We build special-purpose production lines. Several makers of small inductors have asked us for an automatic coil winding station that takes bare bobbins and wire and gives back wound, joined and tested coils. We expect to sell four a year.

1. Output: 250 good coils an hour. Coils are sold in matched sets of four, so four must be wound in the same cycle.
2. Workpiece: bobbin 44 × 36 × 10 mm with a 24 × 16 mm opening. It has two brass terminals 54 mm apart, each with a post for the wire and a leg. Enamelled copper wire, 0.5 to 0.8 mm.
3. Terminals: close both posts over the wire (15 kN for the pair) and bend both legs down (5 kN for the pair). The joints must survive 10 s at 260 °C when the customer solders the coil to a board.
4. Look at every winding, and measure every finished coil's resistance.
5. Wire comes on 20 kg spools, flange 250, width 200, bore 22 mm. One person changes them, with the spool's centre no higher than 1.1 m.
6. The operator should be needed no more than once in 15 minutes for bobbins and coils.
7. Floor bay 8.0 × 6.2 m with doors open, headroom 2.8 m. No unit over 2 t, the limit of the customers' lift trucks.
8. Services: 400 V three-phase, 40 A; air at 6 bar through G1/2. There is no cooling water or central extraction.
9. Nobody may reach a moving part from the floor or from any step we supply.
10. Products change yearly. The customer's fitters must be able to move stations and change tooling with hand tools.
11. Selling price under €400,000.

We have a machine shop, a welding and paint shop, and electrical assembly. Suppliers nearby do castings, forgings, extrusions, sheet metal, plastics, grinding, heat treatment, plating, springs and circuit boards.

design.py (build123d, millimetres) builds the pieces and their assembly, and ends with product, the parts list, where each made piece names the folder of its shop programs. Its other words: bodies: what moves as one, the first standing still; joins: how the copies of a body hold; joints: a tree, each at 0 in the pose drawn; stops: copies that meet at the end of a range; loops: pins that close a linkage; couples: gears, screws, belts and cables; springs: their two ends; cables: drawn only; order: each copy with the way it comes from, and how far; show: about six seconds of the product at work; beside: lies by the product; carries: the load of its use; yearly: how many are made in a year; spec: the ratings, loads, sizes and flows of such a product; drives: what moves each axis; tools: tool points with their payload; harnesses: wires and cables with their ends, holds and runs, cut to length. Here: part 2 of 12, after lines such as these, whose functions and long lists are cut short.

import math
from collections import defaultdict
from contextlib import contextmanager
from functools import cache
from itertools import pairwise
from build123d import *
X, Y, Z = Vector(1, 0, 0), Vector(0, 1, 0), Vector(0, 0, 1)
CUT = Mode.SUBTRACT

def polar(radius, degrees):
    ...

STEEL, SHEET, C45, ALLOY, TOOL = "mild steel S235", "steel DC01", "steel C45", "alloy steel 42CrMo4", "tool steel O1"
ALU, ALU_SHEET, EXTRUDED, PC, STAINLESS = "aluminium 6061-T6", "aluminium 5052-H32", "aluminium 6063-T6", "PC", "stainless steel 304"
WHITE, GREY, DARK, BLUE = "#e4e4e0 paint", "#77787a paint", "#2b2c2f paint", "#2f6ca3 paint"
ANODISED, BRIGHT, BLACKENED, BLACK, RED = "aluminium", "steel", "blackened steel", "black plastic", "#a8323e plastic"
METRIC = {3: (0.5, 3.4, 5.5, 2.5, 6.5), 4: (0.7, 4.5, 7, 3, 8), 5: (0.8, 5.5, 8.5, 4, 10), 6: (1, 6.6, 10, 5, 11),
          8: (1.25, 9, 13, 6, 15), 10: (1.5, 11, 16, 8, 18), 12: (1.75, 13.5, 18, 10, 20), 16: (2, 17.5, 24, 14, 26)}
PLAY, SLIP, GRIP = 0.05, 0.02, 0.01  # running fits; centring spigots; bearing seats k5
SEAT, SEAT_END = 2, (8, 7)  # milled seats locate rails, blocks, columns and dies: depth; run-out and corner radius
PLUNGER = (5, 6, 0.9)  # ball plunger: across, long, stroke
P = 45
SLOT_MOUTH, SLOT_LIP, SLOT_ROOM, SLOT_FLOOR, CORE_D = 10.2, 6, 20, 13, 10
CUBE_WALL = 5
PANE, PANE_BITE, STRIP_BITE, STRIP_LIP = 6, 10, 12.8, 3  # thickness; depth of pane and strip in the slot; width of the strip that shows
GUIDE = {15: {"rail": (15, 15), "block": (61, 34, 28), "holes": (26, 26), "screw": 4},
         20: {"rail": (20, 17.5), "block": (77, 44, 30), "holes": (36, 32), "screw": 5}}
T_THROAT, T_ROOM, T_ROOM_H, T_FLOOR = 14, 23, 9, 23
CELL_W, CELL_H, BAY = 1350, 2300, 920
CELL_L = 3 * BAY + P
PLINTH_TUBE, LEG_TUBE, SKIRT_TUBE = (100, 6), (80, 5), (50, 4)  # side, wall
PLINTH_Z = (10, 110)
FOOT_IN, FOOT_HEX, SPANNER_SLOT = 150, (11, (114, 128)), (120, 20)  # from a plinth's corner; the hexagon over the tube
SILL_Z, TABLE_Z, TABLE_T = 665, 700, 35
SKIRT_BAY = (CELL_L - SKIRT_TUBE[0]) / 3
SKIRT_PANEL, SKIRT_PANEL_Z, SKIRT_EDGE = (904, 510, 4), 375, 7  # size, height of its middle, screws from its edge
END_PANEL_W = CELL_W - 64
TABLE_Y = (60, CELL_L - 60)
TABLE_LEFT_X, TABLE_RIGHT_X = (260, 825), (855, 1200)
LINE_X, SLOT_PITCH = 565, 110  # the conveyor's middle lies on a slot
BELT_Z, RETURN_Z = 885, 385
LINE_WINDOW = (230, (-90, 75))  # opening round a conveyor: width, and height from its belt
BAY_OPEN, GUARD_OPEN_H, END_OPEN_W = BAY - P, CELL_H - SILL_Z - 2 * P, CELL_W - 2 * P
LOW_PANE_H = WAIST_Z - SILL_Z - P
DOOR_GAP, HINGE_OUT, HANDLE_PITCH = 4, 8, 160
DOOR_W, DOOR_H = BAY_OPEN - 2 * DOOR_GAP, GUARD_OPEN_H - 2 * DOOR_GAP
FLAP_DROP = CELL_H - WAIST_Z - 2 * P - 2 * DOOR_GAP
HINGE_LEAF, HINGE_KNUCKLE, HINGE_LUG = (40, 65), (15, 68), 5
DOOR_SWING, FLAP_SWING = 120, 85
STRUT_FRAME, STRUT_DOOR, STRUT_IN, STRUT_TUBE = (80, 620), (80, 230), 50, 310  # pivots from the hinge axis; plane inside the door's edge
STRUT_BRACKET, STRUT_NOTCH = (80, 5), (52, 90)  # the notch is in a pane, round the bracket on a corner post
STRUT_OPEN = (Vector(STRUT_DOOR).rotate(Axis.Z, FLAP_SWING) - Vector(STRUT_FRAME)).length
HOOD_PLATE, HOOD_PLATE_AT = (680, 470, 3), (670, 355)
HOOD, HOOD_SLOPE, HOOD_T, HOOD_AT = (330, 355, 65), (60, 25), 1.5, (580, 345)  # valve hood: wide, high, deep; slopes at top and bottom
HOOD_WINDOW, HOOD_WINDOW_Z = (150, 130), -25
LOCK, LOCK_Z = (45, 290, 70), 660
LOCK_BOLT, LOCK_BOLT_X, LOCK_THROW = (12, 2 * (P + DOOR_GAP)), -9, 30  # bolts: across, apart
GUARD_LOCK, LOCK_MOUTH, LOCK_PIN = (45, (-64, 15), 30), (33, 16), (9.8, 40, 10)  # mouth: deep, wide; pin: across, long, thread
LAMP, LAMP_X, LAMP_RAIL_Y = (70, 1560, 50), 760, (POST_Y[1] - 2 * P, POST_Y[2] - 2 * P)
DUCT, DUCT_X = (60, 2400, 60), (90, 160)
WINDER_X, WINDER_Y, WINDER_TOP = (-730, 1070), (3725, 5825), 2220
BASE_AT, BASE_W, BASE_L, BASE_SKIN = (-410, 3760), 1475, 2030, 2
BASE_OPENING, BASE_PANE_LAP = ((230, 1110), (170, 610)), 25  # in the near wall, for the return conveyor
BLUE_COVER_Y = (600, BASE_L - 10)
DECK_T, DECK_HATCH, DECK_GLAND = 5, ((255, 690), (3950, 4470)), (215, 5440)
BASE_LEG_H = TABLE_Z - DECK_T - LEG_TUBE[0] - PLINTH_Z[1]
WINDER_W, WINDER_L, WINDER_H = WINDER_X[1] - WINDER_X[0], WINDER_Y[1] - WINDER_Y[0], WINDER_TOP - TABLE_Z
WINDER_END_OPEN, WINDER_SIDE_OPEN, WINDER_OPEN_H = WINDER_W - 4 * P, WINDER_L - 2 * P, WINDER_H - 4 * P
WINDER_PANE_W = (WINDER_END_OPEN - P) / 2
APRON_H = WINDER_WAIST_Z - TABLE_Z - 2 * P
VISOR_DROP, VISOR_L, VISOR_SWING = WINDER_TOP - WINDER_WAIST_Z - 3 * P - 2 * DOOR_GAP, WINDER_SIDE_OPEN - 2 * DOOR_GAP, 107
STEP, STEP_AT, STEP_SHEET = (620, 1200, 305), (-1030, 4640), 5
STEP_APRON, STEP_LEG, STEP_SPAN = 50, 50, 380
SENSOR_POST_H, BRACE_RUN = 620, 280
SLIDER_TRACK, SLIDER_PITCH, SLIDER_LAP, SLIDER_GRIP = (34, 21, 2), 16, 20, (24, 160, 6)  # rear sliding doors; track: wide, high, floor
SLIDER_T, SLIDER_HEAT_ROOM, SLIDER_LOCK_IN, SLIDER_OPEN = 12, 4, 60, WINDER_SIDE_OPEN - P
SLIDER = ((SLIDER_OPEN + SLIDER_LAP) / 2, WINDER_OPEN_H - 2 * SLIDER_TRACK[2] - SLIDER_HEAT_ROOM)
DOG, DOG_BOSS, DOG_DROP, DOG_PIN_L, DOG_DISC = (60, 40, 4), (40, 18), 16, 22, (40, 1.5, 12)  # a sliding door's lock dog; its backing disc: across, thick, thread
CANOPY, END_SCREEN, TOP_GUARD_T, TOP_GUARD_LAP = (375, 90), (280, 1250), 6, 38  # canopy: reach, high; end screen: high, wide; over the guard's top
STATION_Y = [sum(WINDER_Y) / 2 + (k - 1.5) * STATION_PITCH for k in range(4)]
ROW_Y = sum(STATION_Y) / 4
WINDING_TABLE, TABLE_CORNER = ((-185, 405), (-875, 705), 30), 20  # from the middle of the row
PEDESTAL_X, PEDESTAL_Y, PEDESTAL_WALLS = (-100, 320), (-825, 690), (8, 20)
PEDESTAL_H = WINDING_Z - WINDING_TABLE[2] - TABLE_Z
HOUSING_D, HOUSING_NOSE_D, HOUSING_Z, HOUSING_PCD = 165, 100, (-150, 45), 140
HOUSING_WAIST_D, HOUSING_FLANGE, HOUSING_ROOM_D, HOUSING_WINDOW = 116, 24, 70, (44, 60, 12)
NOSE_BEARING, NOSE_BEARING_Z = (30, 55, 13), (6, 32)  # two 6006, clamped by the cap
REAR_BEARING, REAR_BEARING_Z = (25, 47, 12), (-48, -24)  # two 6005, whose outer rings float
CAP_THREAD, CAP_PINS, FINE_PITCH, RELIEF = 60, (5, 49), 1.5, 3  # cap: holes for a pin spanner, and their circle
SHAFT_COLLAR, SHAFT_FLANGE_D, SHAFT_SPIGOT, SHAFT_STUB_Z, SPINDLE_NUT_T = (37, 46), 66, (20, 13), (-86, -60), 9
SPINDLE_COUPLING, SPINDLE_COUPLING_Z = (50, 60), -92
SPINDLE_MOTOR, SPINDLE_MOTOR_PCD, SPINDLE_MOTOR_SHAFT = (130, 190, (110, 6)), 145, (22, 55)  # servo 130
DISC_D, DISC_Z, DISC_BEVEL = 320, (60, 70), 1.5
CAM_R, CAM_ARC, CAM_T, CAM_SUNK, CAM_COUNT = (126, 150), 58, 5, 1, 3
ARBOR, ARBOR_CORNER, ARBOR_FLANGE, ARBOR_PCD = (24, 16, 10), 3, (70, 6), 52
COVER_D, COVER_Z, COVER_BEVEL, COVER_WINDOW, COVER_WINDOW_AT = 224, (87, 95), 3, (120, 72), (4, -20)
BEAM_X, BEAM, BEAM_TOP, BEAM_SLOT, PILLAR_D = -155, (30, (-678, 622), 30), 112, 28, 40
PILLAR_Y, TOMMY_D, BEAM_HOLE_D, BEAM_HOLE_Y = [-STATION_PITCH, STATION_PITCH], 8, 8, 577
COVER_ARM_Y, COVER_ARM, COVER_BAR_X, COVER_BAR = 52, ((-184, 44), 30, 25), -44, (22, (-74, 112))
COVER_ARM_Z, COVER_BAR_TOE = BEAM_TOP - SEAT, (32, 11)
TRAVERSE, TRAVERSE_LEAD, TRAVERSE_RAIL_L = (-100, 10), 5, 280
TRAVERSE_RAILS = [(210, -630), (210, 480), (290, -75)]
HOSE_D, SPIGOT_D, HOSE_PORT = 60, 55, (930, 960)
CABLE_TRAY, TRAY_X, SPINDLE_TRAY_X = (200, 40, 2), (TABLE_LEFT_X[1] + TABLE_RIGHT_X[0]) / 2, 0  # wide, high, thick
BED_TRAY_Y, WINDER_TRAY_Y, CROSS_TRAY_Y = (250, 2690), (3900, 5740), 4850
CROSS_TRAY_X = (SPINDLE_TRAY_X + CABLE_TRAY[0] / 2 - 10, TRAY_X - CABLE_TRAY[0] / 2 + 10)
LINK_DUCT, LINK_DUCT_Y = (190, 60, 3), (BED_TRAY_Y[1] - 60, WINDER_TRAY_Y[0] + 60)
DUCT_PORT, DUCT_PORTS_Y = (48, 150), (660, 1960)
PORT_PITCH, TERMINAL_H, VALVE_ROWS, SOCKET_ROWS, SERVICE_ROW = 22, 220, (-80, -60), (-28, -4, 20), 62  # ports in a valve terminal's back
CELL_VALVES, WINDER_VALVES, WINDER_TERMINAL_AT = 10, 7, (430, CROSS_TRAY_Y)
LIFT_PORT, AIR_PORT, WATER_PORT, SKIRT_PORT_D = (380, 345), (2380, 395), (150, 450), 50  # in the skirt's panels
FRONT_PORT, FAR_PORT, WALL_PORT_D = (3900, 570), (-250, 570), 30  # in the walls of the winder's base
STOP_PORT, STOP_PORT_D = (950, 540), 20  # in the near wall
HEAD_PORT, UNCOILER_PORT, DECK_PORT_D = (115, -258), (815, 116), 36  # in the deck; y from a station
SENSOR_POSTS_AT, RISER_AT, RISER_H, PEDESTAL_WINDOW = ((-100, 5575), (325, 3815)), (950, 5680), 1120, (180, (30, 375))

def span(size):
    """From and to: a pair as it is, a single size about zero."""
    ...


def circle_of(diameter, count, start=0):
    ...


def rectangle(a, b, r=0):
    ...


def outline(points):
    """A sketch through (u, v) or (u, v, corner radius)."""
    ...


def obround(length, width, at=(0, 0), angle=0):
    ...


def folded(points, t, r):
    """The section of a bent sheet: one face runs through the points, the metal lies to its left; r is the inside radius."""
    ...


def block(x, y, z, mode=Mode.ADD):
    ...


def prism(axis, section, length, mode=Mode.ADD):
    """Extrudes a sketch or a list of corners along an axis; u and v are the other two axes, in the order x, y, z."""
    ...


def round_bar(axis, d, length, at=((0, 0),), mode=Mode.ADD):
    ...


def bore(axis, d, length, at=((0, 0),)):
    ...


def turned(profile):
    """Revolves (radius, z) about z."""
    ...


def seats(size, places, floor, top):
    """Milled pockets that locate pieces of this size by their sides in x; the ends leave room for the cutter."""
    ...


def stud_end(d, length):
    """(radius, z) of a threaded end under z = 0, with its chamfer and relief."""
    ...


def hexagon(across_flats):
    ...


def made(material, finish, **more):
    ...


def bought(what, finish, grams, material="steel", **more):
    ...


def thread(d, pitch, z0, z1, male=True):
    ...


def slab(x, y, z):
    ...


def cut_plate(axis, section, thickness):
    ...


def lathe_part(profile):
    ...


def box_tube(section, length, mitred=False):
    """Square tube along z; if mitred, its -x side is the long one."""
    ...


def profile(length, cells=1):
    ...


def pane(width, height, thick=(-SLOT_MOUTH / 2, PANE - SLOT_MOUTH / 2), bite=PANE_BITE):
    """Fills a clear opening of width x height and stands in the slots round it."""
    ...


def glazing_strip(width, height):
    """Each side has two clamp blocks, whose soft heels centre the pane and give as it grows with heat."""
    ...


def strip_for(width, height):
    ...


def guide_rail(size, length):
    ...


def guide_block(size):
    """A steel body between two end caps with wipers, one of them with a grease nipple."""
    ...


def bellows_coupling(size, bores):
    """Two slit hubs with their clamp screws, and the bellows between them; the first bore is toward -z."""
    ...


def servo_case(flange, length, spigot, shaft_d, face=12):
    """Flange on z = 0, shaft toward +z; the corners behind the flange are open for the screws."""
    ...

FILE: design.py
@made(STEEL, WHITE)
def make_skirt_end_rail():
    return box_tube(SKIRT_TUBE, CELL_W - 2 * SKIRT_TUBE[0])


@bought("levelling foot M16x120 with self-locking thread and hexagon tip, pad 80", "zinc steel", 450, threads=thread(16, 2, 8, 58))
def make_levelling_foot():
    flats, z = FOOT_HEX
    with BuildPart() as p:
        turned([(0, 0), (40, 0), (40, 4), (14, 8), (8, 8), (8, 58), (6.5, 60), (6.5, z[0]), (0, z[0])])
        prism("Z", hexagon(flats), z)
    return p.part


@made(PC, "#8b8c8c plastic")
def make_skirt_panel():
    return cut_plate("Z", rectangle(*SKIRT_PANEL[:2], 3), (0, SKIRT_PANEL[2]))


@made(PC, "#8b8c8c plastic")
def make_hood_skirt_panel():
    with BuildPart() as p:
        prism("Z", rectangle(*SKIRT_PANEL[:2], 3), (0, SKIRT_PANEL[2]))
        middle = Pos(HOOD_AT[0] - CELL_L / 2 + SKIRT_BAY, SKIRT_PANEL_Z - HOOD_AT[1] - HOOD_WINDOW_Z)
        prism("Z", middle * terminal_window(CELL_VALVES), (0, SKIRT_PANEL[2]), CUT)
    return p.part


@made(PC, "#8b8c8c plastic")
def make_rear_skirt_panel():
    with BuildPart() as p:
        prism("Z", rectangle(SKIRT_PANEL[0] + 2 * SKIRT_BAY, SKIRT_PANEL[1]), (0, SKIRT_PANEL[2]))
        bore("Z", SKIRT_PORT_D, (0, SKIRT_PANEL[2]), [(y - CELL_L / 2, z - SKIRT_PANEL_Z) for y, z in (AIR_PORT, WATER_PORT)])
    return p.part


def end_skirt():
    with BuildPart() as p:
        prism("Y", rectangle(END_PANEL_W, SKIRT_PANEL[1], 3), SKIRT_PANEL[2])
        with Locations((LINE_X - CELL_W / 2, 0, RETURN_Z - SKIRT_PANEL_Z)):
            block(LINE_WINDOW[0], SKIRT_PANEL[2], LINE_WINDOW[1], CUT)
    return p.part


@made(PC, "#3c3d3e plastic")
def make_skirt_end_panel():
    sheet = end_skirt()
    with BuildPart() as p:
        add(sheet)
        bore("Y", SKIRT_PORT_D, SKIRT_PANEL[2], [(LIFT_PORT[0] - CELL_W / 2, LIFT_PORT[1] - SKIRT_PANEL_Z)])
    return p.part


@made(PC, "#3c3d3e plastic")
def make_skirt_far_panel():
    sheet = end_skirt()
    with BuildPart() as p:
        add(sheet)
        with Locations((TRAY_X - CELL_W / 2, 0, PLINTH_Z[1] - SKIRT_PANEL_Z)):
            block(CABLE_TRAY[0], SKIRT_PANEL[2], (0, LINK_DUCT[1] + 6), CUT)
    return p.part


def table_slots(x):
    return [LINE_X + k * SLOT_PITCH - x[0] for k in range(-2, 6) if x[0] < LINE_X + k * SLOT_PITCH < x[1]]


def slotted_table(x):
    """Origin: on the top face, at the left edge, half way along."""
    length, lip = TABLE_Y[1] - TABLE_Y[0], T_ROOM_H - T_FLOOR
    with BuildPart() as p:
        block((0, x[1] - x[0]), length, (-TABLE_T, 0))
        with Locations(*[(u, 0, 0) for u in table_slots(x)]):  # T-slot 14
            block(T_THROAT, length, (lip, 0), CUT)
            block(T_ROOM, length, (-T_FLOOR, lip), CUT)
    return p.part


@made("aluminium tooling plate", ANODISED)
def make_left_table():
    return slotted_table(TABLE_LEFT_X)


@made("aluminium tooling plate", ANODISED)
def make_right_table():
    return slotted_table(TABLE_RIGHT_X)


@bought("slotted wiring duct 60x60, 2.4 m", "#7d8082 plastic", 1300, "PVC")
def make_wiring_duct():
    w, length, h = DUCT
    with BuildPart() as p:
        block(w, length, (0, h))
        block(w - 4, length, (2, h), CUT)
        with GridLocations(0, 40, 1, length // 40 - 1):
            block(w, 8, (15, h), CUT)
        with Locations(*[(0, y - CELL_L / 2) for y in DUCT_PORTS_Y]):
            block(*DUCT_PORT, (0, 2), CUT)
    return p.part


def terminal_window(valves):
    """The opening through which a valve terminal's ports are reached from behind."""
    return outline(rectangle(valves * PORT_PITCH + 16, TERMINAL_H - 30, 8))


@made(SHEET, WHITE)
def make_hood_plate():
    with BuildPart() as p:
        prism("X", rectangle(*HOOD_PLATE[:2], 5), (-HOOD_PLATE[2], 0))
        middle = Pos(HOOD_AT[0] - HOOD_PLATE_AT[0], HOOD_AT[1] + HOOD_WINDOW_Z - HOOD_PLATE_AT[1])
        prism("X", middle * terminal_window(CELL_VALVES), (-HOOD_PLATE[2], 0), CUT)
    return p.part


def hood_line():
    _, h, d = HOOD
    return [(0, -h / 2), (-d, HOOD_SLOPE[1] - h / 2), (-d, h / 2 - HOOD_SLOPE[0]), (0, h / 2)]


@made(SHEET, WHITE)
def make_valve_hood():
    w, h, d = HOOD
    with BuildPart() as p:
        prism("Y", folded([(0, -h / 2 - 25), *hood_line(), (0, h / 2 + 25)], HOOD_T, HOOD_T), w)
        with Locations((-d, 0, HOOD_WINDOW_Z)):
            block(4 * HOOD_T, *HOOD_WINDOW, CUT)
    return p.part


@made(SHEET, WHITE)
def make_hood_cheek():
    a, b, c, d = hood_line()
    return cut_plate("Y", [a, (*b, HOOD_T), (*c, HOOD_T), d], HOOD_T)


@made(PC, "#1d1f22 plastic")
def make_hood_window():
    return cut_plate("X", rectangle(HOOD_WINDOW[0] + 30, HOOD_WINDOW[1] + 30, 3), (0, 4))


def valve_terminal(valves):
    """A base for through-wall mounting on x = 0, with a row of valves and a row of electronic modules."""
    with BuildPart() as p:
        prism("X", rectangle(valves * PORT_PITCH + 60, TERMINAL_H, 4), (-15, 0))
        with GridLocations(0, PORT_PITCH, 1, valves):
            block((-52, -15), PORT_PITCH - 1, (-105, -15))
        with GridLocations(0, 2 * PORT_PITCH, 1, valves // 2):
            block((-45, -15), 2 * PORT_PITCH - 1, (-5, 100))
    return p.part


@bought("valve terminal, 10 valves, with I/O and safety inputs, 24 V, fieldbus", "#9aa0a6 plastic", 3600, "aluminium")
def make_valve_terminal():
    return valve_terminal(CELL_VALVES)


@bought("valve terminal, 7 valves (dancers proportional), with I/O, IO-Link and safety inputs, 24 V, fieldbus", "#9aa0a6 plastic", 2400, "aluminium")
def make_winder_terminal():
    return valve_terminal(WINDER_VALVES)


def cable_tray(ends):
    w, h, t = CABLE_TRAY
    return cut_plate("Y", folded([(-w / 2, h), (-w / 2, 0), (w / 2, 0), (w / 2, h)], t, 3 * t), ends[1] - ends[0])


@made(SHEET, GREY)
def make_bed_tray():
    return cable_tray(BED_TRAY_Y)


@made(SHEET, GREY)
def make_winder_tray():
    return cable_tray(WINDER_TRAY_Y)


@made(SHEET, GREY)
def make_cross_tray():
    return cable_tray(CROSS_TRAY_X)


@made(EXTRUDED, ANODISED)
def make_link_duct():
    """Carries the lines from the bed's tray to the winder's, and lies in both."""
    (w, h, t), length = LINK_DUCT, LINK_DUCT_Y[1] - LINK_DUCT_Y[0]
    with BuildPart() as p:
        prism("Z", rectangle(w, h, 1.5 * t), (0, length))
        prism("Z", rectangle(w - 2 * t, h - 2 * t, 0.5 * t), (0, length), CUT)
    return p.part


DOOR_LOCK = "guard lock with solenoid actuator, request buttons and emergency stop button, 24 V"


@bought(DOOR_LOCK, "#a9aaa6 paint", 900, "aluminium")
def make_door_lock():
    (d, w, h), (bolt, apart) = LOCK, LOCK_BOLT
    with BuildPart() as p:
        prism("X", rectangle(w, h, 6), (-12, 0))
        prism("X", rectangle(w - 60, h, 6), (-d, -12))
        round_bar("X", 28, (-d - 12, -d), [(-70, 0), (0, 0), (70, 0)])
        round_bar("X", 40, (-d - 22, -d - 12))
        bore("Z", bolt + PLAY, (0, h / 2), [(LOCK_BOLT_X, v) for v in span(apart)])
        with Locations((LOCK_BOLT_X, 0, 5 - h / 2)):
            block(bolt + 3, apart + bolt + 3, (0, 8 + LOCK_THROW), CUT)
    return p.part


@bought(DOOR_LOCK, BRIGHT, 190)
def make_door_lock_bolts():
    """They rise in front of the two doors that shut on the mullion above."""
    h, (bolt, apart) = LOCK[2], LOCK_BOLT
    with BuildPart() as p:
        with Locations((LOCK_BOLT_X, 0, 5 - h / 2)):
            block(bolt + 2, apart + bolt + 2, (0, 8))
        round_bar("Z", bolt, (5 - h / 2, h / 2), [(LOCK_BOLT_X, v) for v in span(apart)])
    return p.part


# ---------------------------------------------------------------- finishing cell: guard and doors

@made(EXTRUDED, ANODISED)
def make_guard_post():
    return profile(GUARD_OPEN_H)


@made(EXTRUDED, ANODISED)
def make_strut_post():
    return profile(GUARD_OPEN_H)


@made(EXTRUDED, ANODISED)
def make_door_mullion():
    return profile(GUARD_OPEN_H)


@made(EXTRUDED, ANODISED)
def make_guard_mullion():
    return profile(GUARD_OPEN_H)


@made(EXTRUDED, ANODISED)
def make_guard_sill():
    return profile(CELL_L - 2 * P)


@made(EXTRUDED, ANODISED)
def make_guard_head():
    return profile(CELL_L - 2 * P)


@made(EXTRUDED, ANODISED)
def make_guard_cross_rail():
    return profile(END_OPEN_W)


@made(EXTRUDED, ANODISED)
def make_waist_rail():
    return profile(BAY_OPEN)


@bought("corner cube 45, three-way", "#1c1c1e paint", 130, "aluminium")
def make_corner_cube():
    with BuildPart() as p:
        block(P, P, P)
        chamfer(p.edges(), 2)
        for axis in "XYZ":
            bore(axis, 12.5, P)
        for axis, d in zip("XYZ", (20, 21, 22)):
            bore(axis, d, (-P / 2, P / 2 - CUBE_WALL))
    return p.part


def strut_notch():
    with Locations((END_OPEN_W / 2, (GUARD_OPEN_H - DOOR_GAP) / 2 - STRUT_FRAME[1])):
        block(*STRUT_NOTCH, P, CUT)


def end_pane():
    sheet = pane(END_OPEN_W, GUARD_OPEN_H)
    with BuildPart() as p:
        add(sheet)
        with Locations((LINE_X - CELL_W / 2, BELT_Z - (SILL_Z + CELL_H) / 2)):
            block(*LINE_WINDOW, P, CUT)
        strut_notch()
    return p.part


@made(PC, "clear")
def make_end_pane():
    """The near one, which the suction hose passes."""
    sheet = end_pane()
    with BuildPart() as p:
        add(sheet)
        with Locations((-CELL_W / 2, -(SILL_Z + CELL_H) / 2)):
            bore("Z", HOSE_D + 16, P, [HOSE_PORT])
    return p.part


@made(PC, "clear")
def make_far_end_pane():
    return end_pane()


@strip_for(END_OPEN_W, GUARD_OPEN_H)
def make_end_strip():
    strip = glazing_strip(END_OPEN_W, GUARD_OPEN_H)
    with BuildPart() as p:
        add(strip)
        strut_notch()
    return p.part


@made(PC, "clear")
def make_low_pane():
    return pane(BAY_OPEN, LOW_PANE_H)


@strip_for(BAY_OPEN, LOW_PANE_H)
def make_low_strip():
    return glazing_strip(BAY_OPEN, LOW_PANE_H)


@made(EXTRUDED, ANODISED)
def make_door_stile():
    return profile(DOOR_H)


@made(EXTRUDED, ANODISED)
def make_door_rail():
    return profile(DOOR_W - 2 * P)


@made(PC, "clear")
def make_door_pane():
    return pane(DOOR_W - 2 * P, DOOR_H - 2 * P)


@strip_for(DOOR_W - 2 * P, DOOR_H - 2 * P)
def make_door_strip():
    return glazing_strip(DOOR_W - 2 * P, DOOR_H - 2 * P)


@made(EXTRUDED, ANODISED)
def make_flap_rail():
    return profile(DOOR_W)


@made(EXTRUDED, ANODISED)
def make_flap_stile():
    return profile(FLAP_DROP - 2 * P)


@made(PC, "clear")
def make_flap_pane():
    return pane(FLAP_DROP - 2 * P, DOOR_W - 2 * P)


@strip_for(FLAP_DROP - 2 * P, DOOR_W - 2 * P)
def make_flap_strip():
    return glazing_strip(FLAP_DROP - 2 * P, DOOR_W - 2 * P)


@bought("profile hinge 45, die-cast", "#1c1c1e paint", 90, "zinc")
def make_hinge_frame_leaf():
    (w, h), (d, length) = HINGE_LEAF, HINGE_KNUCKLE
    with BuildPart() as p:
        prism("X", rectangle((-w, 0), h, 3), (0, HINGE_OUT))
        round_bar("Z", d, length)
        for z in zip(span(length), span(length - 2 * HINGE_LUG)):  # lugs that end the swing
            prism("Z", [(0, 0), polar(2 * HINGE_OUT, DOOR_SWING + 60), (0, -2 * HINGE_OUT)], z)
        bore("Z", d + 0.6, 20)
        block((0, 10), (-10, 0), 20, CUT)
        round_bar("Z", 6, 20)
    return p.part


@bought("profile hinge 45, die-cast", "#1c1c1e paint", 70, "zinc")
def make_hinge_door_leaf():
    (w, h), (d, length) = HINGE_LEAF, HINGE_KNUCKLE
    with BuildPart() as p:
        prism("X", rectangle((9, w), h, 3), (0, HINGE_OUT))
        for z in zip(span(length), span(length - 2 * HINGE_LUG - 2)):  # room for the lugs
            block((0, HINGE_OUT), (0, 2 * HINGE_OUT + 1), z, CUT)
        block((0, 6), (0, 10), 19.8)
        round_bar("Z", d, 19.8)
        bore("Z", 6.1, 20)
    return p.part


@bought("bow handle, 160 centres, with M6 inserts", BLACK, 90, "PA6-GF30")
def make_door_handle():
    a = HANDLE_PITCH / 2
    return cut_plate("Y", [(0, -a - 12), (-52, -a - 4, 20), (-52, a + 4, 20), (0, a + 12), (0, a - 12), (-37, a - 16, 8), (-37, 16 - a, 8), (0, 12 - a)], 22)


@bought("coded safety door switch with holding magnet, 24 V", "#b3261e plastic", 120, "PA6-GF30")
def make_door_switch():
    return cut_plate("X", rectangle((-55, 15), 30, 3), (0, 20))


@bought("guard lock 24 V, locked by spring and freed by solenoid, holds 1000 N", "#b3261e plastic", 260, "PA6-GF30")
def make_guard_lock():
    """Keeps a door of the winding cell shut until the spindles stand still. The door's pin enters from the front or from either side."""
    (d, y, w), (deep, wide) = GUARD_LOCK, LOCK_MOUTH
    with BuildPart() as p:
        prism("X", rectangle(y, w, 3), (0, d))
        with Locations((0, -P - DOOR_GAP, 0)):
            block((0, deep), wide, w, CUT)
    return p.part


@bought("coded locking pin for a guard lock, stud M6", "stainless steel", 25, threads=thread(6, 1, 0, -LOCK_PIN[2]))
def make_lock_pin():
    d, length, stud = LOCK_PIN
    with BuildPart() as p:
        turned([(0, -stud), (3, -stud), (3, 0), (d / 2, 0), (d / 2, length - 12), (3, length - 12), (3, length - 6), (d / 2, length - 6), (3, length), (0, length)])
        prism("Z", hexagon(3), (length - 3, length), CUT)
    return p.part


@bought("coded guard lock actuator for frameless doors of 12, holds 1000 N", "stainless steel", 130, threads=thread(DOG_DISC[2], 1, 1 - SLIDER_T, 0, False))
def make_lock_dog():
    """Its plate and the backing disc clamp the pane between them, and its boss lies in a slot through the pane."""
    (w, h, t), d = DOG, LOCK_PIN[0]
    with BuildPart() as p:
        prism("Z", rectangle(w, h, 5), (0, t))
        prism("Z", obround(*DOG_BOSS), (1 - SLIDER_T, 0))
        for across, z in ((d, (t, DOG_PIN_L - 10)), (7, (t, DOG_PIN_L)), (d, (DOG_PIN_L - 4, DOG_PIN_L))):
            round_bar("Z", across, z, [(0, DOG_DROP)])
        bore("Z", DOG_DISC[2], (1 - SLIDER_T, 0))
    return p.part


@bought("backing disc 40 with stud M12x1, for a guard lock actuator", "stainless steel", 22, threads=thread(DOG_DISC[2], 1, -1, -10))
def make_backing_disc():
    d, t, stud = DOG_DISC
    with BuildPart() as p:
        turned([(0, -10), (stud / 2, -10), (stud / 2, 0), (d / 2, 0), (d / 2, 0.5), (d / 2 - 3, t), (0, t)])
        prism("Z", hexagon(5), (-3, t), CUT)
    return p.part


STRUT = "gas spring 22/10, stroke 260, 300 N, with end brackets"


@bought(STRUT, "#1c1c1e paint", 330)
def make_strut_tube():
    with BuildPart() as p:
        round_bar("Z", 22, (14, STRUT_TUBE))
        prism("X", rectangle(16, (-8, 16), 4), 10)
        bore("Z", 10.1, (20, STRUT_TUBE))
        bore("Z", 18.1, (20, STRUT_TUBE - 15))
        bore("X", 8.1, 10)
    return p.part


@bought(STRUT, "chrome", 190)
def make_strut_rod():
    with BuildPart() as p:
        piston = STRUT_TUBE - 15 - STRUT_OPEN
        round_bar("Z", 10, (piston, -14))
        round_bar("Z", 18, (piston - 10, piston))
        prism("X", rectangle(16, (-16, 8), 2), 10.2)
        bore("X", 8.1, 12)
    return p.part


def strut_foot(swing, deeper):
    """Where a strut's fixed pivot lies, so that it is fully out at this swing."""
    last = Vector(STRUT_DOOR[0], STRUT_DOOR[1] - deeper).rotate(Axis.Z, swing)
    return STRUT_FRAME[0] + deeper, round(last.Y + math.sqrt(STRUT_OPEN ** 2 - (STRUT_FRAME[0] + deeper - last.X) ** 2))


def strut_bracket(reach, foot):
    """Origin: under its screw; the strut's eye lies at reach along z."""
    out, (wide, t) = STRUT_DOOR[0] - HINGE_OUT - P, STRUT_BRACKET
    with BuildPart() as p:
        block((0, t), foot, (-12, reach - 13))
        block((0, t), wide, (13, reach - 13))
        block((0, out + 9), 24, (reach - 18, reach - 13))
        round_bar("Z", 12, (reach - 13, reach + 8), [(out, 0)])
        bore("Z", 14, (reach - 5.2, reach + 5.2), [(out, 0)])
        round_bar("Z", 8, (reach - 6, reach + 6), [(out, 0)])
    return p.part


@bought(STRUT, "#1c1c1e paint", 240)
def make_strut_post_bracket():
    foot = (1, STRUT_BRACKET[0] / 2)
    bracket = strut_bracket(STRUT_IN + DOOR_GAP + P / 2, foot)
    with BuildPart() as p:
        add(bracket)
        block((-SLOT_LIP, 0), foot, SLOT_MOUTH - PLAY)  # a key in the post's slot takes the strut's moment
    return p.part


@bought(STRUT, "#1c1c1e paint", 125)
def make_strut_door_bracket():
    return strut_bracket(STRUT_IN - P / 2, STRUT_BRACKET[0])


@bought("LED batten 230 V 36 W", "white plastic", 1900, "PC")
def make_cell_lamp():
    w, length, h = LAMP
    return cut_plate("Y", [(-w / 2, 0), (-w / 2, -h, 15), (w / 2, -h, 15), (w / 2, 0)], length)


# ---------------------------------------------------------------- winding cell: base and guard

@made(STEEL, GREY)
def make_winder_plinth_side():
    return box_tube(PLINTH_TUBE, BASE_L, True)


@made(STEEL, GREY)
def make_winder_plinth_end():
    return box_tube(PLINTH_TUBE, BASE_W, True)


@made(STEEL, GREY)
def make_winder_plinth_cross():
    return box_tube(PLINTH_TUBE, BASE_W - 2 * PLINTH_TUBE[0])


@made(STEEL, WHITE)
def make_winder_leg():
    return box_tube(LEG_TUBE, BASE_LEG_H)


@made(STEEL, WHITE)
def make_winder_top_side():
    return box_tube(LEG_TUBE, BASE_L)


@made(STEEL, WHITE)
def make_winder_top_cross():
    return box_tube(LEG_TUBE, BASE_W - 2 * LEG_TUBE[0])


@made(STEEL, WHITE)
def make_lift_post():
    return box_tube(LEG_TUBE, BELT_Z - 20)


def base_wall(length):
    return rectangle((0, length), (0, TABLE_Z - DECK_T - PLINTH_Z[1]))


@made(SHEET, WHITE)
def make_base_near_wall():
    with BuildPart() as p:
        prism("Y", base_wall(BASE_W), (-BASE_SKIN, 0))
        prism("Y", rectangle(BASE_OPENING[0], tuple(z - PLINTH_Z[1] for z in BASE_OPENING[1]), 10), (-BASE_SKIN, 0), CUT)
        prism("Y", Pos(TRAY_X - BASE_AT[0], 0) * outline(rectangle(CABLE_TRAY[0], 2 * (LINK_DUCT[1] + 6), 4)), (-BASE_SKIN, 0), CUT)
        bore("Y", STOP_PORT_D, (-BASE_SKIN, 0), [(STOP_PORT[0] - BASE_AT[0], STOP_PORT[1] - PLINTH_Z[1])])
    return p.part


@made(SHEET, WHITE)
def make_base_far_wall():
    with BuildPart() as p:
        prism("Y", base_wall(BASE_W), (0, BASE_SKIN))
        bore("Y", WALL_PORT_D, (0, BASE_SKIN), [(FAR_PORT[0] - BASE_AT[0], FAR_PORT[1] - PLINTH_Z[1])])
    return p.part


@made(SHEET, WHITE)
def make_base_front_wall():
    with BuildPart() as p:
        prism("X", base_wall(BLUE_COVER_Y[0] - 5), (-BASE_SKIN, 0))
        bore("X", WALL_PORT_D, (-BASE_SKIN, 0), [(FRONT_PORT[0] - BASE_AT[1], FRONT_PORT[1] - PLINTH_Z[1])])
    return p.part


@made(SHEET, WHITE)
def make_base_rear_wall():
    with BuildPart() as p:
        prism("X", base_wall(BASE_L), (0, BASE_SKIN))
        for y in (FOOT_IN, BASE_L - FOOT_IN):  # for the feet's spanner
            prism("X", Pos(y, 0) * outline(rectangle(SPANNER_SLOT[0], 2 * SPANNER_SLOT[1], 4)), (0, BASE_SKIN), CUT)
    return p.part


@made(PC, "clear")
def make_base_pane():
    """Shuts the near wall's opening round the return conveyor, so that no hand reaches the inlet lift."""
    (left, right), (low, high) = BASE_OPENING
    with BuildPart() as p:
        prism("Y", rectangle(right - left + 2 * BASE_PANE_LAP, high - low + 2 * BASE_PANE_LAP, 10), (-PANE, 0))
        with Locations((LINE_X - BASE_AT[0] - (left + right) / 2, 0, RETURN_Z - (low + high) / 2)):
            block(LINE_WINDOW[0], (-PANE, 0), LINE_WINDOW[1], CUT)
    return p.part


@made(SHEET, BLUE)
def make_base_cover():
    return cut_plate("X", base_wall(BLUE_COVER_Y[1] - BLUE_COVER_Y[0]), (-BASE_SKIN, 0))


@made(STEEL, WHITE)
def make_deck():
    with BuildPart() as p:
        prism("Z", rectangle((0, WINDER_W), (0, WINDER_L), 3), (-DECK_T, 0))
        with Locations((-WINDER_X[0], -WINDER_Y[0])):
            block(*DECK_HATCH, (-DECK_T, 0), CUT)
            bore("Z", 80, (-DECK_T, 0), [(SPINDLE_TRAY_X, y) for y in STATION_Y] + [DECK_GLAND])  # motor cables
            bore("Z", DECK_PORT_D, (-DECK_T, 0), [(x, y + v) for x, v in (HEAD_PORT, UNCOILER_PORT) for y in STATION_Y] + [SENSOR_POSTS_AT[0], RISER_AT])
        window = Pos(WINDER_TERMINAL_AT[0] - WINDER_X[0], WINDER_TERMINAL_AT[1] - WINDER_Y[0]) * Rot(0, 0, 90) * terminal_window(WINDER_VALVES)
        prism("Z", window, (-DECK_T, 0), CUT)
    return p.part


@made(EXTRUDED, ANODISED)
def make_winder_post():
    return profile(WINDER_H, 2)


@made(EXTRUDED, ANODISED)
def make_stop_post():
    return profile(WINDER_H, 2)


@made(EXTRUDED, ANODISED)
def make_panel_post():
    return profile(WINDER_H, 2)


@made(EXTRUDED, ANODISED)
def make_winder_end_rail():
    return profile(WINDER_END_OPEN, 2)


@made(EXTRUDED, ANODISED)
def make_winder_side_rail():
    return profile(WINDER_SIDE_OPEN, 2)


@made(EXTRUDED, ANODISED)
def make_visor_lintel():
    return profile(WINDER_SIDE_OPEN, 2)


@made(EXTRUDED, ANODISED)
def make_spool_door_lintel():
    return profile(WINDER_SIDE_OPEN, 2)


@made(EXTRUDED, ANODISED)
def make_gantry_beam():
    return profile(WINDER_SIDE_OPEN, 2)


@made(EXTRUDED, ANODISED)
def make_winder_mullion():
    return profile(WINDER_OPEN_H)


@made(EXTRUDED, ANODISED)
def make_winder_waist_rail():
    return profile(WINDER_SIDE_OPEN)


def notched_for_strut(shape, width):
    sheet = shape(width, WINDER_OPEN_H)
    with BuildPart() as p:
        add(sheet)
        with Locations((-width / 2, (WINDER_OPEN_H - DOOR_GAP) / 2 - strut_foot(VISOR_SWING, P)[1])):
            block(*STRUT_NOTCH, P, CUT)
    return p.part


@made(PC, "clear")
def make_winder_far_pane():
    return notched_for_strut(pane, WINDER_END_OPEN)


@strip_for(WINDER_END_OPEN, WINDER_OPEN_H)
def make_winder_far_strip():
    return notched_for_strut(glazing_strip, WINDER_END_OPEN)


@made(PC, "clear")
def make_winder_corner_pane():
    return notched_for_strut(pane, WINDER_PANE_W)


@strip_for(WINDER_PANE_W, WINDER_OPEN_H - P)
def make_winder_corner_strip():
    return notched_for_strut(glazing_strip, WINDER_PANE_W)


@made(PC, "clear")
def make_winder_line_pane():
    sheet = pane(WINDER_PANE_W, WINDER_OPEN_H)
    with BuildPart() as p:
        add(sheet)
        with Locations((LINE_X - (sum(WINDER_X) + P + WINDER_PANE_W) / 2, BELT_Z - TABLE_Z - WINDER_H / 2)):
            block(*LINE_WINDOW, P, CUT)
    return p.part


@strip_for(WINDER_PANE_W, WINDER_OPEN_H)
def make_winder_line_strip():
    return glazing_strip(WINDER_PANE_W, WINDER_OPEN_H)


@made(PC, "clear")
def make_apron_pane():
    return pane(WINDER_SIDE_OPEN, APRON_H)


@strip_for(WINDER_SIDE_OPEN, APRON_H)
def make_apron_strip():
    return glazing_strip(WINDER_SIDE_OPEN, APRON_H)


@made(PC, "clear")
def make_winder_rear_pane():
    """A sliding door for either hand, with a finger grip in each face. Origin: the lower corner at its post."""
    (w, h), (wide, long, deep) = SLIDER, SLIDER_GRIP
    dog = (SLIDER_LOCK_IN, WINDER_OPEN_H - SLIDER_TRACK[2] - P / 2 - DOOR_GAP - DOG_DROP)
    with BuildPart() as p:
        prism("Z", rectangle((0, w), (0, h), 3), SLIDER_T)
        for side in (-1, 1):
            prism("Z", obround(long, wide, (2 * wide, (h + side * (long + wide)) / 2), 90), (side * (SLIDER_T / 2 - deep), side * SLIDER_T / 2), CUT)
        prism("Z", obround(DOG_BOSS[0] + 0.3, DOG_BOSS[1] + 0.3, dog), SLIDER_T, CUT)
    return p.part


@bought("double door track with glide liners, for slot 10 and panes of 12, 2 m", ANODISED, 1900, "aluminium")
def make_slider_track():
    """Its T-foot is slid along the rail's slot, and post and jamb shut it in."""
    w, h, floor = SLIDER_TRACK
    with BuildPart() as p:
        block(w, SLIDER_OPEN, (0, h))
        block(SLOT_MOUTH - PLAY, SLIDER_OPEN, (-SLOT_LIP, 0))
        block(SLOT_ROOM - 4, SLIDER_OPEN, (-SLOT_LIP - 3, -SLOT_LIP))
        with GridLocations(SLIDER_PITCH, 0, 2, 1):
            block(SLIDER_T + 0.4, SLIDER_OPEN, (floor, h), CUT)
    return p.part


@made("PET", "clear")
def make_gantry_canopy():
    """Roofs the gantry's track and carriage against a hand from the step or the floor. Origin: on a lintel's upper outer edge."""
    (reach, high), t = CANOPY, TOP_GUARD_T
    return cut_plate("Y", folded([(reach, high), (-t, high), (-t, -TOP_GUARD_LAP)], t, 2 * t), WINDER_L - 2 * DOOR_GAP)


@made(PC, "clear")
def make_end_screen():
    """Closes the canopies' ends, and raises the guard between them where the ram comes near. Origin: on an end rail's upper outer edge."""
    (high, wide), eaves = END_SCREEN, WINDER_W / 2 + TOP_GUARD_T
    half = [(eaves, -TOP_GUARD_LAP, 5), (eaves, CANOPY[1], 5), (wide / 2, high, 20)]
    return cut_plate("Z", half + [(-x, y, r) for x, y, r in half[::-1]], (0, TOP_GUARD_T))


@made(EXTRUDED, ANODISED)
def make_visor_rail():
    return profile(VISOR_L)


@made(EXTRUDED, ANODISED)
def make_visor_stile():
    return profile(VISOR_DROP - 2 * P)


@made(PC, "clear")
def make_visor_pane():
    return pane(VISOR_DROP - 2 * P, VISOR_L - 2 * P)

@strip_for(VISOR_DROP - 2 * P, VISOR_L - 2 * P)
def make_visor_strip():
    return glazing_strip(VISOR_DROP - 2 * P, VISOR_L - 2 * P)


@made(STEEL, "#c9c8c2 paint")
def make_step_top():
    w, length, _ = STEP
    with BuildPart() as p:
        prism("X", folded([(length / 2, -STEP_APRON), (length / 2, 0), (-length / 2, 0), (-length / 2, -STEP_APRON)], STEP_SHEET, STEP_SHEET), w)
        with GridLocations(70, 0, 7, 1):
            block(24, length - 80, (-STEP_SHEET, 0), CUT)
    return p.part


@made(STEEL, "#c9c8c2 paint")
def make_step_side():
    """An apron with an angle leg at each end. Origin: on its outer face, under the top; z points to the floor."""
    end, h = STEP[1] / 2 - 2 * STEP_SHEET, STEP[2] - STEP_SHEET
    with BuildPart() as p:
        prism("Z", folded([(STEP_LEG, end), (0, end), (0, -end), (STEP_LEG, -end)], STEP_SHEET, STEP_SHEET), (0, h))
        prism("X", rectangle(2 * (end - STEP_LEG), (STEP_APRON, 2 * h), 15), (0, STEP_SHEET), CUT)
    return p.part


@made(STEEL, "#c9c8c2 paint")
def make_step_bearer():
    return box_tube(SKIRT_TUBE, STEP[0] - 2 * STEP_SHEET)


@made(STEEL, BLUE)
def make_sensor_post():
    return box_tube(SKIRT_TUBE, SENSOR_POST_H)


@made(STEEL, WHITE)
def make_riser_duct():
    return box_tube(SKIRT_TUBE, RISER_H)


@made(STEEL, BLUE)
def make_post_brace():
    toe = BRACE_RUN + 66  # the points are snipped, so that the welds run round them
    return cut_plate("Y", [(0, BRACE_RUN), (0, toe), (4, toe), (toe, 4), (toe, 0), (BRACE_RUN, 0)], 10)


@bought("photoelectric sensor 24 V, PNP", "#d9d6c8 plastic", 60, "ABS")
def make_light_sensor():
    return cut_plate("X", rectangle(44, 32, 4), (-22, 0))


# ---------------------------------------------------------------- winding table and spindles

@made(STEEL, DARK)
def make_pedestal_side():
    return slab(PEDESTAL_WALLS[0], PEDESTAL_Y, (0, PEDESTAL_H))


@made(STEEL, DARK)
def make_pedestal_back():
    """Through its windows a spindle's motor, and then its housing, come out with the table in place."""
    with BuildPart() as p:
        block(PEDESTAL_WALLS[0], PEDESTAL_Y, (0, PEDESTAL_H))
        for y in STATION_Y:
            prism("X", Pos(y - ROW_Y, 0) * outline(rectangle(*PEDESTAL_WINDOW, 30)), PEDESTAL_WALLS[0], CUT)
    return p.part


@made(STEEL, DARK)
def make_pedestal_end():
    return slab(PEDESTAL_X[1] - PEDESTAL_X[0] - 2 * PEDESTAL_WALLS[0], PEDESTAL_WALLS[1], (0, PEDESTAL_H))


@made(STEEL, "#55565a paint")
def make_winding_table():
    x, y, t = WINDING_TABLE
    with BuildPart() as p:
        prism("Z", rectangle(x, y, TABLE_CORNER), (-t, 0))
        bore("Z", HOUSING_NOSE_D, (-t, 0), [(0, v - ROW_Y) for v in STATION_Y])
        seats((GUIDE[20]["rail"][0], TRAVERSE_RAIL_L), TRAVERSE_RAILS, -SEAT, 0)
    return p.part


@made("cast iron", BLACKENED, threads=thread(CAP_THREAD, FINE_PITCH, NOSE_BEARING_Z[1] + RELIEF, HOUSING_Z[1], False))
def make_spindle_housing():
    (low, top), (step_z, cap_z), (rear_z, land_z) = HOUSING_Z, NOSE_BEARING_Z, REAR_BEARING_Z
    under, recess = -WINDING_TABLE[2], low + SPINDLE_MOTOR[2][1] + 0.5
    rim, waist, nose, room = HOUSING_D / 2, HOUSING_WAIST_D / 2, (HOUSING_NOSE_D - PLAY) / 2, HOUSING_ROOM_D / 2
    cap, front, rear, spigot = CAP_THREAD / 2, NOSE_BEARING[1] / 2, REAR_BEARING[1] / 2, SPINDLE_MOTOR[2][0] / 2
    outside = [(nose - 1.5, top), (nose, top - 1.5), (nose, under), (rim - 1, under), (rim, under - 1), (rim, under - HOUSING_FLANGE), (waist, under - HOUSING_FLANGE),
               (waist, low + HOUSING_FLANGE), (rim, low + HOUSING_FLANGE), (rim, low + 1), (rim - 1, low)]
    motor_end = [(spigot + 1, low), (spigot, low + 1), (spigot, recess), (room, recess), (room, rear_z - 4)]  # servo 130 input
    seats_h7 = [(rear + 1, rear_z - 4), (rear, rear_z - 2), (rear, land_z + 2), (front - 3, land_z + 3), (front - 3, step_z), (front, step_z), (front, cap_z - 1), (front + 0.5, cap_z)]
    mouth = [(cap + 0.25, cap_z), (cap + 0.25, cap_z + RELIEF), (cap, cap_z + RELIEF), (cap, top - 0.5), (cap + 0.5, top)]
    wide, high, corner = HOUSING_WINDOW
    with BuildPart() as p:
        turned(outside + motor_end + seats_h7 + mouth)
        prism("X", Pos(0, SPINDLE_COUPLING_Z) * outline(rectangle(wide, high, corner)), (0, rim), CUT)  # for the coupling's key
    return p.part


def bearing_rings(size, inner):
    """The inner or the outer rings of a matched pair, with the radii at their edges."""
    d, outside, width = size
    fit, split = d / 2 if inner else outside / 2, d / 2 + (4 if inner else 4.05)
    edge = fit + (0.8 if inner else -0.8)
    return lathe_part([(split, 0), (edge, 0), (fit, 0.8), (fit, width - 0.8), (edge, width), (fit, width + 0.8), (fit, 2 * width - 0.8), (edge, 2 * width), (split, 2 * width)])


NOSE_PAIR, REAR_PAIR = "matched pair of sealed ball bearings 30 x 55 x 26 (two 6006)", "matched pair of sealed ball bearings 25 x 47 x 24 (two 6005)"


@bought(NOSE_PAIR, BRIGHT, 80)
def make_bearing_inner_ring():
    return bearing_rings(NOSE_BEARING, True)


@bought(NOSE_PAIR, BRIGHT, 160)
def make_bearing_outer_ring():
    return bearing_rings(NOSE_BEARING, False)


@bought(REAR_PAIR, BRIGHT, 55)
def make_rear_bearing_inner_ring():
    return bearing_rings(REAR_BEARING, True)


@bought(REAR_PAIR, BRIGHT, 105)
def make_rear_bearing_outer_ring():
    return bearing_rings(REAR_BEARING, False)


@made(C45, BLACKENED, threads=thread(CAP_THREAD, FINE_PITCH, 2, HOUSING_Z[1] - NOSE_BEARING_Z[1]))
def make_bearing_cap():
    """Screws into the housing onto the outer rings, and runs close round the shaft's collar as a gap seal."""
    t, r, lip, seal = HOUSING_Z[1] - NOSE_BEARING_Z[1], CAP_THREAD / 2, NOSE_BEARING[1] / 2 - 0.3, SHAFT_COLLAR[0] / 2 + 0.3
    with BuildPart() as p:
        turned([(seal, 1), (lip - 3, 1), (lip - 3, 0), (lip, 0), (lip, 2), (r - 1, 2), (r, 3), (r, t - 1), (r - 1, t), (seal, t)])
        bore("Z", CAP_PINS[0], (t - 5, t), circle_of(CAP_PINS[1], 2))
    return p.part


@made(ALLOY, BRIGHT, threads=thread(REAR_BEARING[0], FINE_PITCH, REAR_BEARING_Z[0], SHAFT_STUB_Z[1]))
def make_spindle_shaft():
    (end, neck), (step_z, shoulder), nut_z, seat = SHAFT_STUB_Z, NOSE_BEARING_Z, REAR_BEARING_Z[0], DISC_Z[0]
    stub, screw, rear, front = SPINDLE_MOTOR_SHAFT[0] / 2, REAR_BEARING[0] / 2, (REAR_BEARING[0] + GRIP) / 2, (NOSE_BEARING[0] + GRIP) / 2
    collar, flange, spigot, top = SHAFT_COLLAR[0] / 2, SHAFT_FLANGE_D / 2, (SHAFT_SPIGOT[0] - SLIP) / 2, seat + SHAFT_SPIGOT[1]
    tail = [(0, end), (stub - 1, end), (stub, end + 1), (stub, neck), (screw - 1, neck), (screw, neck + 1), (screw, nut_z), (screw - 1.1, nut_z), (screw - 1.1, nut_z + RELIEF)]  # KM 5 thread
    journals = [(rear, nut_z + RELIEF), (rear, step_z + 1), (front - 0.5, step_z + 1), (front, step_z + 2.5), (front, shoulder - RELIEF), (front - 0.3, shoulder - RELIEF), (front - 0.3, shoulder)]
    nose = [(collar, shoulder), (collar, SHAFT_COLLAR[1]), (flange, SHAFT_COLLAR[1]), (flange, seat - 0.5), (flange - 0.5, seat), (spigot, seat), (spigot, top - 1), (spigot - 1, top), (0, top)]
    return lathe_part(tail + journals + nose)


@made(C45, BRIGHT)
def make_bearing_sleeve():
    length, inside, rear, front = NOSE_BEARING_Z[0] - REAR_BEARING_Z[1], REAR_BEARING[0] / 2 + 0.1, REAR_BEARING[0] / 2 + 3.5, SHAFT_COLLAR[0] / 2
    return lathe_part([(inside, 0), (rear, 0), (rear, 4), (front, 8), (front, length), (inside + 0.5, length), (inside, length - 0.5)])


@bought("locknut KMK 5 with locking insert, M25x1.5", BLACKENED, 35, threads=thread(REAR_BEARING[0], FINE_PITCH, 0, SPINDLE_NUT_T, False))
def make_spindle_nut():
    r, t = REAR_BEARING[0] / 2, SPINDLE_NUT_T
    with BuildPart() as p:
        turned([(r, 0), (19, 0), (19, t - 2), (16, t), (r, t)])
        with PolarLocations(19, 4):
            block(4, 5, (0, t), CUT)
    return p.part


@bought("bellows coupling 22/22 with clamp hubs, 30 N m", ANODISED, 220, "aluminium")
def make_spindle_coupling():
    return bellows_coupling(SPINDLE_COUPLING, [SPINDLE_MOTOR_SHAFT[0]] * 2)


SPINDLE_SERVO = "servo motor 130, 400 V 2 kW, 6.4 N m, 3000 rpm, with encoder"


@bought(SPINDLE_SERVO, "#1c1c1e paint", 8200)
def make_spindle_motor():
    case = servo_case(*SPINDLE_MOTOR, SPINDLE_MOTOR_SHAFT[0])
    with BuildPart() as p:
        add(case)
        round_bar("X", 26, (60, 80), [(0, -120), (0, -165)])  # M23 sockets
    return p.part


@bought(SPINDLE_SERVO, BRIGHT, 250)
def make_spindle_motor_shaft():
    d, length = SPINDLE_MOTOR_SHAFT
    return lathe_part([(0, -29.9), (d / 2, -29.9), (d / 2, length), (0, length)])


def cam_outline(play=0):
    """About the spindle's axis, on its +x side."""
    with BuildSketch() as s:
        SlotArc(Edge.make_circle(sum(CAM_R) / 2, Plane.XY, 5 - CAM_ARC / 2, CAM_ARC / 2 - 5), CAM_R[1] - CAM_R[0] + play)
    return s.sketch


@made("aluminium 7075-T6", ANODISED)
def make_winding_disc():
    t, r, hub, pocket = DISC_Z[1] - DISC_Z[0], DISC_D / 2, SHAFT_SPIGOT[0] / 2, cam_outline(0.2)
    with BuildPart() as p:
        turned([(hub, 0.5), (hub + 0.5, 0), (r, 0), (r, t - DISC_BEVEL), (r - DISC_BEVEL, t), (hub, t)])
        for k in range(CAM_COUNT):  # the pockets' walls take the cams' centrifugal force
            prism("Z", Rot(0, 0, 360 * k / CAM_COUNT) * pocket, (t - CAM_SUNK, t), CUT)
    return p.part


@made(C45, "#5d5a55 paint")
def make_disc_cam():
    r, body = sum(CAM_R) / 2, cam_outline()
    with BuildPart() as p:
        with BuildSketch():
            add(body)
            for a, b in ((-22, -8), (8, 22)):
                SlotArc(Edge.make_circle(r, Plane.XY, a, b), 7, mode=CUT)
        extrude(amount=CAM_T, dir=Z)
    return p.part


CATCH_X, CATCH_Z = ARBOR[1] / 2 - 0.3, ARBOR[2] / 2  # the plunger's face in the arbor's blade


@made(TOOL, BLACKENED)
def make_bobbin_arbor():
    d, t = ARBOR_FLANGE
    with BuildPart() as p:
        round_bar("Z", d, (0, t))
        prism("Z", rectangle(ARBOR[1] - 0.2, ARBOR[0] - 0.2, ARBOR_CORNER), (t, t + ARBOR[2]))
        chamfer(p.faces().sort_by(Axis.Z)[-1].edges(), 1)
        bore("Z", SHAFT_SPIGOT[0], (0, DISC_Z[0] + SHAFT_SPIGOT[1] + 0.5 - DISC_Z[1]))
        bore("X", PLUNGER[0], ARBOR[1], [(0, t + CATCH_Z)])
    return p.part


@made(STEEL, "#6b6560 paint")
def make_front_beam():
    w, length, h = BEAM
    with BuildPart() as p:
        block(w, length, (-h, 0))
        with Locations(*[(0, y - ROW_Y + COVER_ARM_Y) for y in STATION_Y]):
            block(w, COVER_ARM[1] + PLAY, (-SEAT, 0), CUT)
        for y in PILLAR_Y:
            prism("Z", obround(BEAM_SLOT + METRIC[12][1], METRIC[12][1], (0, y + BEAM_SLOT / 2), 90), (-h, 0), CUT)
        bore("Z", BEAM_HOLE_D, (-h, 0), [(0, BEAM_HOLE_Y)])
    return p.part


def pillar(d, h):
    with BuildPart() as p:
        turned(stud_end(16, 22) + [(d / 2 - 1, 0), (d / 2, 1), (d / 2, h - 1), (d / 2 - 1, h), (0, h)])
        bore("Y", TOMMY_D, d, [(0, 20)])  # for a tommy bar
    return p.part


@made(C45, "#6b6560 paint", threads=thread(16, 2, -4, -22))
def make_beam_pillar():
    return pillar(PILLAR_D, BEAM_TOP - BEAM[2])


@made(ALU, ANODISED)
def make_cover_arm():
    x, w, h = COVER_ARM
    return cut_plate("Y", [(x[0], 0), (x[1], 0), (x[1], h), (x[0] + 60, h), (x[0], h - 6)], w)


@made(ALU, ANODISED)
def make_cover_bar():
    (w, y), h, (toe, toe_h) = COVER_BAR, COVER_ARM_Z - COVER_Z[1], COVER_BAR_TOE
    with BuildPart() as p:
        block(w, y, (0, h))
        block(w, (y[0], y[0] + toe), (toe_h, h), CUT)
    return p.part


@made(STAINLESS, "stainless steel")
def make_cover_plate():
    t = COVER_Z[1] - COVER_Z[0]
    with BuildPart() as p:
        turned([(0, 0), (COVER_D / 2, 0), (COVER_D / 2, t - COVER_BEVEL), (COVER_D / 2 - COVER_BEVEL, t), (0, t)])
        prism("Z", obround(*COVER_WINDOW, COVER_WINDOW_AT, 90), (0, t), CUT)
    return p.part


# ---------------------------------------------------------------- traverse

@bought("linear guide 20, rail 280 with square block", BRIGHT, 620)
def make_traverse_rail():
    return guide_rail(20, TRAVERSE_RAIL_L)


@bought("linear guide 20, rail 280 with square block", BRIGHT, 300)
def make_traverse_block():
    return guide_block(20)
